**Background**

Motorcycle riders and small workshops have to open or shorten roller chains, often at the roadside. The chain's pins are riveted, and a hammer and drift bend the plates. We want a hand-operated chain breaker that lives in the bike's tool roll and presses one pin out cleanly. It is a mid-priced tool: cost matters, but a broken tool at the roadside matters more. We expect to sell 20,000 a year.

**Goals**

- Press the pin right out of chains 415 to 532, including sealed ones, on or off the bike.
- Line itself up on the pin.
- Need no more than 300 N from either hand, using only what is supplied with the tool.
- Let the owner replace whatever bears on the pin with a spanner alone.

**Constraints**

- Chains: 10 to 25 mm wide over the pins; plates up to 15 mm high; pins 3.6 to 5.5 mm in diameter; riveted ends up to 6 mm across, standing up to 1.5 mm proud.
- Load: 10 kN on the pin as it breaks loose, without permanent set in the tool.
- Anything meant for a spanner takes the 14 mm one in the rider's kit.
- Packed size: 150 x 50 x 30 mm at most. Loose items may lie beside it.
- Mass: 400 g at most, complete.
- No attached part may swing under its own weight.
- Used in rain and chain oil, and still comfortable to grip at -20 °C.

---

**What the pin asks for**

The hard moment is the first one, when the riveted end is squeezed through the near plate at 10 kN. After that the force falls, but the stroke must still cross a 25 mm chain. So I need high force at the start and a long reach at the end.

A screw gives that force by hand. On an M10 x 1.25 thread, 10 kN takes 2 N m for the pitch, plus about 63 N m times the friction coefficient for the thread and the punch's tip. That is 10 N m oiled (0.12) and 16 N m dry (0.22). I design for 16.

**Two screws, one inside the other**

The simplest press has one screw with a punch on its end. To cross the chain the punch must stand 26 mm out of the screw. At 3.5 mm diameter with a free tip it buckles at π² x 210,000 x 7.37 / (4 x 26²) = 5.6 kN. Nothing holds the chain square either.

So a hollow M14 x 1.5 screw clamps the chain first, and the M10 push screw runs inside it. The clamping screw's nose guides the punch in a 3.6 mm bore. As the pin breaks loose, about 30.5 mm of punch lies between collar and guide. Even taken as pinned at both ends, that length has an Euler load of 16 kN.

Both threads are right-handed, so the inner screw's drag tends to tighten the clamp. At equal friction the outer thread resists turning under the same load with more torque than the inner one passes on, because its radius is larger. The clamp therefore stands still.

**An open frame, deep in the back**

A closed frame would be stiffer, but it cannot go round a chain that is still an endless loop. The body is a C.

The opening is 30.5 mm. A seat 2 mm high on the anvil takes the chain's outer plate and leaves 28.5 mm for the chain. The back lies 10 mm from the screw axis, so a 15 mm plate has 2.5 mm to spare. A 6.4 mm hole through the anvil lets the pin out.

The load bends the back open. At its shallowest free section, where the corner radius at the boss begins, it is 16.5 mm deep and 12.5 mm thick. Bending gives 10,000 x 18.2 / 567 = 321 MPa and direct pull 49 MPa, 370 in all. The inner corners concentrate this to an estimated 810 MPa. That calls for 42CrMo4 hardened to about 38 HRC, which yields near 1,000 MPa.

**The punch and its screw**

The thinnest pin is 3.6 mm and the punch must follow it through the plates, so the shank is 3.5 mm. It carries 10,000 / 9.62 = 1,040 MPa, and 1,415 MPa at the 3.0 mm face of its tapered tip. This is compression, and 100Cr6 at 58 HRC, which yields near 2,000 MPa, takes it if the load is centred.

A loose punch with a return spring would need more room in the bore. Instead a spigot, 0.02 mm oversize, is pressed into the push screw, so unwinding the screw pulls the punch out of the chain. The thrust goes through a 6.5 mm collar, not through the press fit.

At the forward stop the tip stands 26 mm beyond the nose. Backed off 29 mm, it sits 3 mm inside, with 8.5 mm of the push screw still in its thread.

A recess in the nose, 6.2 mm across and 1.6 mm deep, takes the riveted end, so the nose clamps the plate and not the pin.

**Holding 16 N m in a tool roll**

Gripping the bare body at a 25 mm radius would take 640 N. A handle with the hand 92.5 mm from the screw axis needs 173 N. If fixed, it would make the tool 136 mm high against the 50 mm allowed, so it folds along the screws.

The hinge pin stands square to the screws, so their torque presses the handle's cheeks on the body and cannot fold it. One 3 mm strap, 20 mm wide, would see 11,300 / 30 = 377 MPa where it leaves the body, above the 355 MPa yield of S355. Two straps forming a fork halve that to about 190 MPa. The section through the 6.2 mm pivot hole sees at most 173 x 73 / 2 / 20.7 = 305 MPa.

The fork's gap is 17 mm. A shoulder on the rivet sets it, however hard the tail is rolled. A disc spring squeezed from 0.8 to 0.5 mm gives an estimated 145 N and about 0.2 N m of drag. The handle's own weight makes 0.12 kg x 9.81 x 45 mm = 0.05 N m.

**Turning the push screw**

Both heads are 14 mm hexagons. The push has to be made with what is supplied. A 5 mm hexagon key through a cross hole in the push screw's head would be lighter, but it reaches only 77.5 mm from the axis. A whole hand round it, centred 40 mm in, would need 427 N on a dry thread, and the key would hang loose in its hole.

So a 14 mm ring spanner comes with the tool, 100 mm long from the head's centre and sleeved in TPE. The same hand then needs 16 / 0.06 = 267 N dry. The spanner's 10 x 4 mm shank sees about 200 MPa where it leaves the ring. The ring also passes over the push screw's head to nip up the clamp. It comes off before the handle is folded.

**Making 20,000 a year**

- **Body:** investment cast. Milling it would start from a 480 g block for a part of about 150 g. Casting asks for rounded edges, feeders at the boss and the pivot, and stock on the seat. Boss thread, seat and exit hole are cut in one set-up, so the punch meets its hole.
- **Screws:** turned from 14 mm hexagon bar in 42CrMo4, hardened and blackened. Each has a neck where the thread runs out.
- **Punch:** collar headed on wire, then hardened and ground.
- **Straps:** pierced, cranked and parted in one progressive die. Only the pivot hole differs, so the piercing punch and pilot are changed. The pair is spot welded and zinc plated.
- **Rivet:** cold headed in soft C10C, with a hollow tail that rolls over easily.
- **Grip:** oil-resistant TPE, 80 Shore A, moulded over the primed tails. Rigid PVC would be hard and brittle in frost.
- **Spanner:** blanked and pierced from 4 mm strip in 42CrMo4, hardened and blackened. Its shank is primed and sleeved in the grip's TPE.

Only the disc spring is bought.

**Putting it together**

1. Weld and plate the straps, prime the tails and mould the grip.
2. Lay the disc spring in its shallow nest on the body, cone up, and slide the fork over it.
3. Push the rivet through to its shoulder and roll the tail.
4. Oil the clamping screw and run it in.
5. Press the punch into the push screw, oil the thread and run it in.
6. Check that the punch enters the exit hole freely, and add the sleeved spanner.

**Check against the brief**

- **Chain width 10 to 25 mm:** met. The gap runs from 5.5 to 28.5 mm and the punch reaches 26 mm. The open frame goes round a closed chain, and the pin's 6 mm ends pass the 6.4 mm exit hole.
- **Plates 15 mm high:** met, 2.5 mm clear of the back and 2 mm clear of the fork's round ends.
- **Lines itself up:** missed for 415 to 428. The recess locates the thick pins of 520 to 532; thinner ones are lined up by eye on the punch's tip. They need rings that clip into the recess, bored to fit their riveted ends; the bores have to be worked out from those chains.
- **10 kN without set:** to be tested. The corner stress is an estimate.
- **300 N per hand, with what is supplied:** met by calculation, with 173 N on the handle and 267 N on the spanner, on a dry thread and with a whole hand round the sleeve. The supplied spanner also nips up the clamp.
- **Replaceable by the owner:** met. The push screw comes right out and is changed with its punch.
- **14 mm spanner:** met on both heads.
- **Packed size:** met at about 135 x 45 x 26 mm, with the spanner beside it, the clamping screw run in and the punch drawn back into the anvil. With both screws fully in, the punch stands out in front and the length is 140 mm.
- **Mass:** to be weighed with the rings. Without them it is about 380 g, of which the straps are 103 g and the sleeved spanner 44 g. That leaves 400 - 380 = 20 g for the rings.
- **No swinging:** met by calculation for the handle, 0.2 against 0.05 N m. The spanner is a loose item.
- **Rain, oil and -20 °C:** to be tested. The blackened parts need an oil film.
- **Cost:** not costed. Parts and tooling have to be priced at 20,000 a year before release.

Two weak spots stay open. A punch set well off the pin's centre can snap: the rings must centre it on thin pins, and the offset it bears at 10 kN has to be found by test. At full reach it relies on the pin and bush to steady its tip, so the force still needed there has to be measured and compared with the punch's buckling load with a free tip.

I have still to put the rings into the model that follows. It can't be released without them.

design.py (build123d, millimetres) builds the pieces and their assembly, and ends with product, the parts list, where each made piece names the folder of its shop programs. Its other words: bodies: what moves as one, the first standing still; joins: how the copies of a body hold; joints: a tree, each at 0 in the pose drawn; after: joints that move first; holds_by: the pair that keeps a setting, or hand, or load; flexible: thin and springy; stops: copies that meet at the end of a range; order: each copy with the way it comes from, and how far; show: about six seconds of the product at work; stands: false if it is held, hung or bolted down; set: formed after fitting; comes_out: pulls right out; yearly: how many are made in a year; spec: the ratings, loads, sizes and flows of such a product; lead: screwed in along its way.

FILE: design.py
"""Motorcycle chain breaker with a folding handle, for chains 415 to 532."""
from math import cos, radians, tan

from build123d import *


# Body: x along the screws from the anvil's outer face, y from their axis toward the back
BODY_L, BODY_T, EDGE_R, CORNER_R = 60, 12.5, 0.8, 1
THROAT, CROWN, SHOULDER, HEEL_R = 10, 30.5, 14, 21
THROAT_RADII = 2, 2.5  # at the anvil and at the boss, where the back is bent open
ANVIL_L, ANVIL_TIP, EXIT_D = 13.5, 8.5, 6.4
SEAT_D, SEAT_H = 11, 2
BOSS_X, BOSS_D, BLEND_R = 44, 24, 5
PIVOT, PIVOT_D = (30, 19.5), 6.2
PAD_D, PAD_R, PAD_GAP = 15, 0.5, 0.2  # a pad under each cheek of the fork
NEST_D, NEST = 12.8, 0.3  # in the upper pad: holds the disc spring while the fork slides on
MOUTH = 0.3  # chamfer at the mouths of holes

# Both screws: z from the front end toward the head
HEX = 14  # for a 14 mm spanner, ISO 272
HEX_CHAMFER, HEX_LAND, NECK_R = 30, 0.3, 0.5
CLAMP_D, CLAMP_PITCH, CLAMP_L, CLAMP_HEAD, CLAMP_LEAD = 14, 1.5, 51, 12, 1.1
THREAD_DEPTH, THREAD_ROOT = 0.9, 0.25
CLAMP_THREAD, CLAMP_NECK = 34, 12
RECESS_D, RECESS = 6.2, 1.6  # takes the riveted end of a 532 chain's pin, so that the nose clamps the plate
GUIDE_D, DRILL_POINT = 3.6, 118  # the bore's drill point leads the punch into its guide
BORE_D, BORE_DEPTH, TAP_DEPTH = 8.8, 41.5, 39.5
PUSH_D, PUSH_PITCH, PUSH_SHANK, PUSH_THREAD, PUSH_LEAD = 10, 1.25, 37.5, 20, 0.9
PUSH_NECK, PUSH_HEAD = 8, 14.5
SOCKET_D, SOCKET_DEPTH = 3.5, 9  # honed for the punch's spigot

# Punch: z from its tip; it is pressed into the push screw, which so draws it back out of the chain
PUNCH_D = 3.5  # follows the 3.6 mm pin of a light 415 chain through its plates
REACH, TUCKED = 26, 3  # beyond the nose, past the far plate of a sealed 532 chain, and inside it
TAPER, TAPER_L = 0.25, 0.7  # leads each end into its hole
COLLAR_D, COLLAR, PUNCH_R = 6.5, 2.5, 0.5  # takes the thrust on the screw's faced end
SPIGOT_D, SPIGOT_L = SOCKET_D + 0.02, 7.5

# Handle: y from the pivot toward the tip, z from its middle plane
STRAP_W, STRAP_T, FORK_GAP = 20, 3, 17
CRANK_Y, CRANK_ANGLE, BEND_R = 33, 40, 6
STRAP_TIP = 102
GRIP_Y, GRIP_TIP, GRIP_MOUTH_W, GRIP_END_W, GRIP_R, LIP_R = 41.5, 104.5, 23.5, 24.5, 3, 0.5
GRIP_WALL = 1.5
RIVET_HEAD_D, RIVET_HEAD, RIVET_RIM = 10.5, 2.5, 0.6
RIVET_D, TAIL_D, TAIL_HOLE = 6, 4.5, 4.7  # the shoulder between the two sets the fork's gap
HOLLOW_D, HOLLOW, CLINCH_D, CLINCH = 3.2, 1.5, 7, 0.8  # the hollow tail is rolled over with little force
DISC_D, DISC_BORE, DISC_T = 12.5, 6.2, 0.35  # DIN 2093 C, 0.8 high when free: keeps the handle's drag

# Spanner: x from the screws' axis toward its tip, z from its middle plane; its ring fits both heads
SPANNER_AF, SPANNER_T, SPANNER_W, RING_D = 14.2, 4, 10, 24
SPANNER_L = 100  # over the sleeve: puts the middle of a whole hand 60 from the axis
SLEEVE_X, SLEEVE_WALL, SLEEVE_R, SLEEVE_END_R = 20, 3, 3, 2

CLAMP_OUT, PUSH_OUT = 1.5, 9  # each head's way to its stop
HANDLE_TURN, CLAMP_TURN, PUSH_TURN = 0.5, -8, 11
FOLDED, SWUNG_BACK = -90, 115
SPANNER_OFF = 60  # along the screws, until it is clear of the folding handle

RATING, TORQUE = 10000, 16  # newtons on the punch as the pin breaks loose, newton metres on the push screw

UP = (Align.CENTER, Align.CENTER, Align.MIN)
HEX_CORNERS = HEX / cos(radians(30))
HEX_DROP = ((HEX_CORNERS - HEX) / 2 + HEX_LAND) * tan(radians(HEX_CHAMFER))
FORK_W = FORK_GAP + 2 * STRAP_T
CRANK_RUN = FORK_GAP / 2 / tan(radians(CRANK_ANGLE))
PAD_TOP = FORK_GAP / 2 - PAD_GAP
SPANNER_Z = PUSH_SHANK + PUSH_HEAD / 2
STROKE = REACH + TUCKED
PUNCH_L = REACH + CLAMP_L - PUSH_SHANK
SPANNER_TIP = SPANNER_L - SLEEVE_WALL
AXIS_Z = FORK_W / 2 + CLINCH
NOSE_X = BODY_L + CLAMP_OUT + CLAMP_HEAD - CLAMP_L
PUSH_X = NOSE_X + CLAMP_L + PUSH_OUT - PUSH_SHANK
PUNCH_X = PUSH_X - PUNCH_L


def make_casting(seat_stock=0):
    with BuildPart() as boss:  # blended into the back
        with BuildSketch(Plane.YZ.offset(BOSS_X)) as section:
            Circle(BOSS_D / 2)
            Rectangle(SHOULDER - CORNER_R, BODY_T, align=(Align.MIN, Align.CENTER))
            fillet(section.vertices().filter_by_position(Axis.X, 1, BOSS_D / 2), BLEND_R)
        extrude(amount=BODY_L - BOSS_X)
        fillet(boss.edges().filter_by(Plane.YZ).sort_by(Axis.Y)[:-2], EDGE_R)
    with BuildPart() as casting:  # a round-nosed plate, cut to the C of the frame
        with BuildSketch(Plane.YZ):
            with Locations((-ANVIL_TIP, 0)):
                SlotOverall(BODY_L, BODY_T, align=(Align.MIN, Align.CENTER))
        extrude(amount=BODY_L)
        with BuildSketch() as frame:
            with BuildLine():
                Polyline((0, CROWN - HEEL_R), (0, -BOSS_D), (ANVIL_L, -BOSS_D), (ANVIL_L, THROAT),
                         (BOSS_X, THROAT), (BOSS_X, 0), (BODY_L, 0), (BODY_L, SHOULDER))
                RadiusArc((0, CROWN - HEEL_R), (HEEL_R, CROWN), HEEL_R)
                TangentArc((HEEL_R, CROWN), (BODY_L, SHOULDER), tangent=(1, 0))
            make_face()
            for x, radius in zip((ANVIL_L, BOSS_X), THROAT_RADII):
                fillet(frame.vertices().sort_by_distance((x, THROAT))[0], radius)
            fillet(frame.vertices().sort_by_distance((BODY_L, SHOULDER))[0], CORNER_R)
        extrude(amount=BODY_T, both=True, mode=Mode.INTERSECT)
        rims = casting.edges().filter_by(lambda e: abs(e.center().Z) > 1 or e.center().Y < 0)
        fillet(rims - rims.filter_by(Axis.X).filter_by_position(Axis.Y, -ANVIL_TIP, 0), EDGE_R)
        add(boss)
        with BuildSketch(Plane.YZ.offset(ANVIL_L - EDGE_R)):  # seat for the chain's outer plate
            Circle(SEAT_D / 2)
        extrude(amount=EDGE_R + SEAT_H + seat_stock)
        with Locations((*PIVOT, -FORK_GAP / 2)):  # pads, rounded to lead the fork on
            Cylinder(PAD_D / 2, FORK_GAP - PAD_GAP, align=UP)
        fillet(casting.edges().filter_by(GeomType.CIRCLE).filter_by(lambda e: abs(e.radius - PAD_D / 2) < 0.01), PAD_R)
        with Locations((*PIVOT, PAD_TOP)):
            Hole(NEST_D / 2, NEST)
    return casting.part


def make_body():
    with BuildPart() as body:
        add(make_casting())
        with Locations(Plane.YZ.offset(BODY_L)):
            CounterSinkHole(CLAMP_D / 2, CLAMP_D / 2 + MOUTH, BODY_L - BOSS_X + CORNER_R, 90)
        with Locations(Plane.YZ.offset(ANVIL_L + SEAT_H)):
            CounterSinkHole(EXIT_D / 2, EXIT_D / 2 + MOUTH, ANVIL_L + SEAT_H, 90)
        with Locations(PIVOT):
            Hole(PIVOT_D / 2)
    return body.part


def shank_outline(d, lead, thread, neck, length):
    """Corners (r, z) of a screw's lead chamfer, thread, run-out and neck."""
    return [(d / 2 - lead, 0), (d / 2, lead), (d / 2, thread), (neck / 2, thread + d - neck), (neck / 2, length)]


CLAMP_OUTLINE = shank_outline(CLAMP_D, CLAMP_LEAD, CLAMP_THREAD, CLAMP_NECK, CLAMP_L - CLAMP_HEAD)
PUSH_OUTLINE = shank_outline(PUSH_D, PUSH_LEAD, PUSH_THREAD, PUSH_NECK, PUSH_SHANK)


def make_screw_blank(shank, head):
    base, face_r = shank[-1][1], HEX / 2 - HEX_LAND
    with BuildPart() as blank:
        with BuildSketch(Plane.XZ) as outline:
            Polygon((0, 0), *shank, (face_r, base), (HEX_CORNERS / 2, base + HEX_DROP),
                    (HEX_CORNERS / 2, base + head - HEX_DROP), (face_r, base + head), (0, base + head), align=None)
            fillet(outline.vertices().sort_by_distance(shank[-1])[0], NECK_R)
        revolve(axis=Axis.Z)
        with BuildSketch(Plane.XY.offset(base)):
            Circle(HEX)
            RegularPolygon(HEX / 2, 6, major_radius=False, mode=Mode.SUBTRACT)
        extrude(amount=head, mode=Mode.SUBTRACT)
    return blank.part


def make_thread_groove():
    """One turn of the groove of the clamping screw's thread, ISO 261 M14 x 1.5."""
    rise = THREAD_DEPTH + 0.1
    with BuildPart() as groove:
        with BuildLine():
            Helix(CLAMP_PITCH, CLAMP_PITCH, CLAMP_D / 2)
        with BuildSketch(Plane.XZ):
            with Locations((CLAMP_D / 2 - THREAD_DEPTH + rise / 2, 0)):
                Trapezoid(THREAD_ROOT + 2 * rise * tan(radians(30)), rise, 60, rotation=90)
        sweep(is_frenet=True)
    return groove.part


def point(d, to=0):
    """How far a drill's point reaches from its diameter d down to a smaller one."""
    return (d - to) / 2 / tan(radians(DRILL_POINT / 2))


def make_clamping_screw():
    floor = CLAMP_L - BORE_DEPTH
    with BuildPart() as screw:
        add(make_screw_blank(CLAMP_OUTLINE, CLAMP_HEAD))
        groove = make_thread_groove()
        for turn in range(-1, int(CLAMP_THREAD / CLAMP_PITCH) + 3):
            add(Pos(0, 0, turn * CLAMP_PITCH) * groove, mode=Mode.SUBTRACT)
        with BuildSketch(Plane.XZ):  # recess, guide and bore
            Polygon((0, 0), (RECESS_D / 2 + MOUTH, 0), (RECESS_D / 2, MOUTH), (RECESS_D / 2, RECESS),
                    (GUIDE_D / 2, RECESS + point(RECESS_D, GUIDE_D)), (GUIDE_D / 2, floor - point(BORE_D, GUIDE_D)),
                    (BORE_D / 2, floor), (BORE_D / 2, CLAMP_L), (0, CLAMP_L), align=None)
        revolve(axis=Axis.Z, mode=Mode.SUBTRACT)
        with Locations((0, 0, CLAMP_L)):
            CounterSinkHole(PUSH_D / 2, PUSH_D / 2 + MOUTH, TAP_DEPTH, 90)
    return screw.part


def make_push_screw():
    with BuildPart() as screw:
        add(make_screw_blank(PUSH_OUTLINE, PUSH_HEAD))
        with Locations(-Plane.XY):
            CounterSinkHole(SOCKET_D / 2, SOCKET_D / 2 + PUNCH_R, SOCKET_DEPTH, 90)
    return screw.part


def make_punch():
    with BuildPart() as punch:
        Cylinder(PUNCH_D / 2, PUNCH_L - COLLAR, align=UP)
        with Locations((0, 0, PUNCH_L - COLLAR)):
            Cylinder(COLLAR_D / 2, COLLAR, align=UP)
        with Locations((0, 0, PUNCH_L)):
            Cylinder(SPIGOT_D / 2, SPIGOT_L, align=UP)
        rings = punch.edges().filter_by(GeomType.CIRCLE).group_by(Axis.Z)
        fillet([ring.sort_by(SortBy.RADIUS)[0] for ring in rings[1:3]], PUNCH_R)
        for end in (0, -1):
            face = punch.faces().sort_by(Axis.Z)[end]
            chamfer(face.edges(), TAPER, TAPER_L, reference=face)
    return punch.part


def crank_line(t, end):
    """Corners (y, z) of a surface that lies t outside a strap's inner face, from the fork's end to y = end."""
    y, top = CRANK_Y + t * tan(radians(CRANK_ANGLE / 2)), FORK_GAP / 2 + t
    return [(-STRAP_W / 2, top), (y, top), (y + CRANK_RUN, t), (end, t)]


def make_strap(hole=PIVOT_D):
    with BuildPart() as strap:
        with BuildSketch(Plane.YZ):
            with BuildLine():
                FilletPolyline(*crank_line(STRAP_T / 2, STRAP_TIP), radius=BEND_R + STRAP_T / 2)
                offset(amount=STRAP_T / 2)
            make_face()
        extrude(amount=STRAP_W / 2, both=True)
        with BuildSketch():
            with Locations((0, (STRAP_TIP - STRAP_W / 2) / 2)):
                SlotOverall(STRAP_TIP + STRAP_W / 2, STRAP_W, rotation=90)
        extrude(amount=FORK_W, mode=Mode.INTERSECT)
        Hole(hole / 2)
    return strap.part


def make_lower_strap():
    return make_strap(TAIL_HOLE)


def make_fork():
    return [make_strap(), make_lower_strap().rotate(Axis.Y, 180)]


def make_crotch():
    """The wedge where the straps part, out to the middle of their thickness."""
    with BuildPart() as crotch:
        with BuildSketch(Plane.YZ):
            top = crank_line(STRAP_T / 2, CRANK_Y + CRANK_RUN + 2 * BEND_R)[1:]
            Polygon(*[(y, -z) for y, z in top], *reversed(top), align=None)
        extrude(amount=STRAP_W / 2, both=True)
    return crotch.part


def make_grip():
    """An even coat over the straps' tails, with a lip that climbs the crank."""
    end = GRIP_TIP - GRIP_END_W / 2
    with BuildPart() as grip:
        with BuildSketch():
            with BuildLine():
                left = Line((-GRIP_MOUTH_W / 2, GRIP_Y), (-GRIP_END_W / 2, end))
                TangentArc(left @ 1, (GRIP_END_W / 2, end), tangent=left % 1)
                Polyline((GRIP_END_W / 2, end), (GRIP_MOUTH_W / 2, GRIP_Y), left @ 0)
            make_face()
        extrude(amount=FORK_W, both=True)
        with BuildSketch(Plane.YZ):
            with BuildLine():
                top = FilletPolyline(*crank_line(STRAP_T + GRIP_WALL, GRIP_TIP + 1)[1:], radius=BEND_R - GRIP_WALL)
                Polyline(top @ 1, (GRIP_TIP + 1, 0), (CRANK_Y, 0), top @ 0)
            make_face()
            mirror(about=Plane.XZ)
        extrude(amount=GRIP_END_W, both=True, mode=Mode.INTERSECT)
        fillet(grip.edges().filter_by(GeomType.CIRCLE).group_by(Axis.Y)[-1], GRIP_R)
        fillet(grip.faces().sort_by(Axis.Y)[0].edges(), LIP_R)
        add(make_fork(), mode=Mode.SUBTRACT)
        add(make_crotch(), mode=Mode.SUBTRACT)
    return grip.part


def make_rivet(tail=0):
    """A shoulder rivet as set; with a tail, as headed, standing so far out of the lower strap."""
    top, shoulder, end = FORK_W / 2, -FORK_GAP / 2, -FORK_W / 2 - (tail or CLINCH)
    with BuildPart() as rivet:
        with BuildSketch(Plane.XZ):
            with BuildLine():
                rim = Polyline((0, top + RIVET_HEAD), (0, end), (TAIL_D / 2, end), (TAIL_D / 2, shoulder),
                               (RIVET_D / 2, shoulder), (RIVET_D / 2, top), (RIVET_HEAD_D / 2, top),
                               (RIVET_HEAD_D / 2, top + RIVET_RIM))
                TangentArc(rim @ 0, rim @ 1, tangent=(1, 0))
            make_face()
        revolve(axis=Axis.Z)
        with Locations((0, 0, end)):
            if not tail:
                Cylinder(CLINCH_D / 2, CLINCH, align=UP)
            Hole(HOLLOW_D / 2, HOLLOW - top - end)
        if not tail:
            fillet(rivet.faces().sort_by(Axis.Z)[0].edges(), CLINCH - 0.1)
    return rivet.part


def make_disc_spring():
    """Bought; drawn as squeezed. Its rim lies below the cheek, which rides up its cone."""
    height = NEST + PAD_GAP
    with BuildPart() as disc:
        with BuildSketch(Plane.XZ):
            Polygon((DISC_D / 2, 0), (DISC_D / 2, DISC_T), (DISC_BORE / 2, height), (DISC_BORE / 2, height - DISC_T), align=None)
        revolve(axis=Axis.Z)
    return disc.part


def make_spanner():
    with BuildPart() as spanner:
        with BuildSketch():
            Circle(RING_D / 2)
            with Locations(((SPANNER_TIP - SPANNER_W / 2) / 2, 0)):
                SlotOverall(SPANNER_TIP + SPANNER_W / 2, SPANNER_W)
            RegularPolygon(SPANNER_AF / 2, 6, major_radius=False, mode=Mode.SUBTRACT)
        extrude(amount=SPANNER_T / 2, both=True)
    return spanner.part


def make_sleeve():
    with BuildPart() as sleeve:
        with BuildSketch(Plane.YZ.offset(SLEEVE_X)):
            RectangleRounded(SPANNER_W + 2 * SLEEVE_WALL, SPANNER_T + 2 * SLEEVE_WALL, SLEEVE_R)
        extrude(amount=SPANNER_L - SLEEVE_X)
        fillet(sleeve.faces().sort_by(Axis.X)[-1].edges(), SLEEVE_END_R)
        fillet(sleeve.faces().sort_by(Axis.X)[0].edges(), LIP_R)
        add(make_spanner(), mode=Mode.SUBTRACT)
    return sleeve.part


AXIS, ALONG = Pos(0, 0, AXIS_Z), Plane.YZ.location
HANDLE = AXIS * Pos(*PIVOT) * Rot(0, 0, HANDLE_TURN)
PUSH = AXIS * Pos(PUSH_X, 0, 0) * Rot(PUSH_TURN, 0, 0)
ON_HEAD = Plane(PUSH * Pos(SPANNER_Z, 0, 0) * ALONG)

if __name__ == "__main__":
    assembly = Compound(children=[
        AXIS * make_body(),  # Body-1
        AXIS * Pos(NOSE_X, 0, 0) * Rot(CLAMP_TURN, 0, 0) * ALONG * make_clamping_screw(),  # Clamping screw-1
        PUSH * ALONG * make_push_screw(),  # Push screw-1
        AXIS * Pos(PUNCH_X, 0, 0) * ALONG * make_punch(),  # Punch-1
        HANDLE * make_strap(),  # Strap-1
        HANDLE * Rot(0, 180, 0) * make_lower_strap(),  # Lower strap-1
        HANDLE * make_grip(),  # Grip-1
        AXIS * Pos(*PIVOT, PAD_TOP - NEST) * make_disc_spring(),  # Disc spring-1
        HANDLE * make_rivet(),  # Rivet-1
        ON_HEAD.location * make_spanner(),  # Spanner-1
        ON_HEAD.location * make_sleeve(),  # Sleeve-1
    ])

CLAMP_IN, CLAMP_OFF = (360 * way / CLAMP_PITCH for way in (-CLAMP_OUT, BODY_L - NOSE_X + CLAMP_PITCH))
PUSH_IN, PUSH_BACK, PUSH_OFF = (360 * (way - PUSH_OUT) / PUSH_PITCH for way in (0, STROKE, PUSH_SHANK))
SCREW_AXIS = {"at": [0, 0, AXIS_Z], "axis": [1, 0, 0]}
ALLOY, STRIP, BLACK, ZINC = "alloy steel 42CrMo4", "structural steel S355", "blackened steel", "zinc steel"
SOFT = "TPE"

product = {
    "name": "Motorcycle chain breaker with folding handle",
    "yearly": 20000,
    "pieces": {
        "Body": {"folder": "body", "material": ALLOY, "finish": BLACK, "threads": [
            {"male": False, "d": CLAMP_D, "pitch": CLAMP_PITCH, "from": [BODY_L, 0, 0], "to": [BOSS_X, 0, 0]}]},
        "Clamping screw": {"folder": "clamping_screw", "material": ALLOY, "finish": BLACK, "threads": [
            {"male": True, "d": CLAMP_D, "pitch": CLAMP_PITCH, "from": [0, 0, 0], "to": [0, 0, CLAMP_THREAD]},
            {"male": False, "d": PUSH_D, "pitch": PUSH_PITCH, "from": [0, 0, CLAMP_L], "to": [0, 0, CLAMP_L - TAP_DEPTH]}]},
        "Push screw": {"folder": "push_screw", "material": ALLOY, "finish": BLACK, "threads": [
            {"male": True, "d": PUSH_D, "pitch": PUSH_PITCH, "from": [0, 0, 0], "to": [0, 0, PUSH_THREAD]}]},
        "Punch": {"folder": "punch", "material": "bearing steel 100Cr6", "finish": BLACK},
        "Strap": {"folder": "strap", "material": STRIP, "finish": ZINC},
        "Lower strap": {"folder": "lower_strap", "material": STRIP, "finish": ZINC},
        "Grip": {"folder": "grip", "material": SOFT, "finish": "black plastic"},
        "Rivet": {"folder": "rivet", "material": "cold-heading steel C10C", "finish": ZINC, "set": True},
        "Spanner": {"folder": "spanner", "material": ALLOY, "finish": BLACK},
        "Sleeve": {"folder": "sleeve", "material": SOFT, "finish": "black plastic"},
        "Disc spring": {"bought": "disc spring DIN 2093 C, 12.5 x 6.2 x 0.35, 151 N", "material": "spring steel 51CrV4",
                        "finish": BLACK, "grams": 0.25, "flexible": True},
    },
    "bodies": {
        "frame": ["Body-1", "Disc spring-1"],
        "clamp": ["Clamping screw-1"],
        "push": ["Push screw-1", "Punch-1"],
        "spanner": ["Spanner-1", "Sleeve-1"],
        "handle": ["Strap-1", "Lower strap-1", "Grip-1", "Rivet-1"],
    },
    "joins": [
        ["Punch-1", "Push screw-1", "press"],
        ["Strap-1", "Lower strap-1", "weld"],  # spot welds through the tails
        ["Grip-1", "Strap-1", "overmould"],
        ["Grip-1", "Lower strap-1", "overmould"],
        ["Rivet-1", "Lower strap-1", "stake"],
        ["Sleeve-1", "Spanner-1", "overmould"],
    ],
    "joints": [
        {"name": "clamp", "type": "screw", "on": "frame", "moves": "clamp", **SCREW_AXIS, "pitch": CLAMP_PITCH,
         "range": [CLAMP_IN, CLAMP_OFF], "comes_out": True},
        {"name": "push", "type": "screw", "on": "clamp", "moves": "push", **SCREW_AXIS, "pitch": PUSH_PITCH,
         "range": [PUSH_IN, PUSH_OFF], "comes_out": True},
        {"name": "spanner", "type": "slide", "on": "push", "moves": "spanner", "at": ON_HEAD.origin, "axis": ON_HEAD.z_dir,
         "range": [0, SPANNER_OFF], "comes_out": True, "holds_by": "hand"},
        {"name": "fold", "type": "hinge", "on": "frame", "moves": "handle", "at": [*PIVOT, AXIS_Z], "axis": [0, 0, 1],
         "range": [FOLDED, SWUNG_BACK], "holds_by": ["Disc spring-1", "Strap-1"],
         "after": {"spanner": SPANNER_OFF}},  # the spanner is first pulled off
    ],
    "stops": [
        {"joint": "clamp", "at": CLAMP_IN, "between": ["Clamping screw-1", "Body-1"]},
        {"joint": "push", "at": PUSH_IN, "between": ["Push screw-1", "Clamping screw-1"]},
        {"joint": "fold", "at": FOLDED, "between": ["Grip-1", "Clamping screw-1"]},
        {"joint": "fold", "at": SWUNG_BACK, "between": ["Strap-1", "Body-1"]},
    ],

    "order": [
        {"group": "handle", "steps": [
            {"put": ["Lower strap-1"]},
            {"put": ["Strap-1"], "from": [0, 0, 1], "travel": 20},
            {"put": ["Grip-1"], "from": [0, 1, 0], "travel": 70}]},  # moulded in place on the plated pair
        {"group": "push screw", "steps": [
            {"put": ["Push screw-1"]},
            {"put": ["Punch-1"], "from": [-1, 0, 0], "travel": 10}]},
        {"group": "spanner", "steps": [
            {"put": ["Spanner-1"]},
            {"put": ["Sleeve-1"], "from": ON_HEAD.x_dir, "travel": 90}]},  # moulded in place
        {"put": ["Body-1"]},
        {"put": ["Disc spring-1"], "from": [0, 0, 1], "travel": 10},
        {"put": ["@handle"], "from": [0, 1, 0], "travel": 30},
        {"put": ["Rivet-1"], "from": [0, 0, 1], "travel": 30},
        {"put": ["Clamping screw-1"], "from": [1, 0, 0], "travel": 40, "lead": CLAMP_PITCH, "at": SCREW_AXIS["at"]},
        {"put": ["@push screw"], "from": [1, 0, 0], "travel": 70},
        {"put": ["@spanner"], "from": [1, 0, 0], "travel": 20},
    ],
    "show": [
        {"move": {"push": PUSH_BACK, "clamp": 13 * 360}, "seconds": 2.2},
        {"move": {"clamp": 11 * 360}, "seconds": 0.6},
        {"move": {"push": -6.5 * 360}, "seconds": 2.6, "steady": True},
        {"move": {"spanner": SPANNER_OFF}, "seconds": 0.8},
        {"move": {"fold": -80}, "seconds": 1},
    ],
    "stands": False,  # held in the hand

    "spec": {
        "work": [{"drive": "push", "by": "hand", "out": "push", "travel": PUSH_BACK - PUSH_IN,  # degrees
                  "newtons": 1000 * TORQUE}],  # N mm, given through the spanner
        "loads": [{"on": "Body-1", "newtons": RATING, "way": [-1, 0, 0], "at": [ANVIL_L + SEAT_H, 0, AXIS_Z]},
                  {"on": "Punch-1", "newtons": RATING, "way": [1, 0, 0], "at": [PUNCH_X, 0, AXIS_Z]},
                  {"joint": "push", "newton_metres": TORQUE}],
        "grams": 380,
    },
}
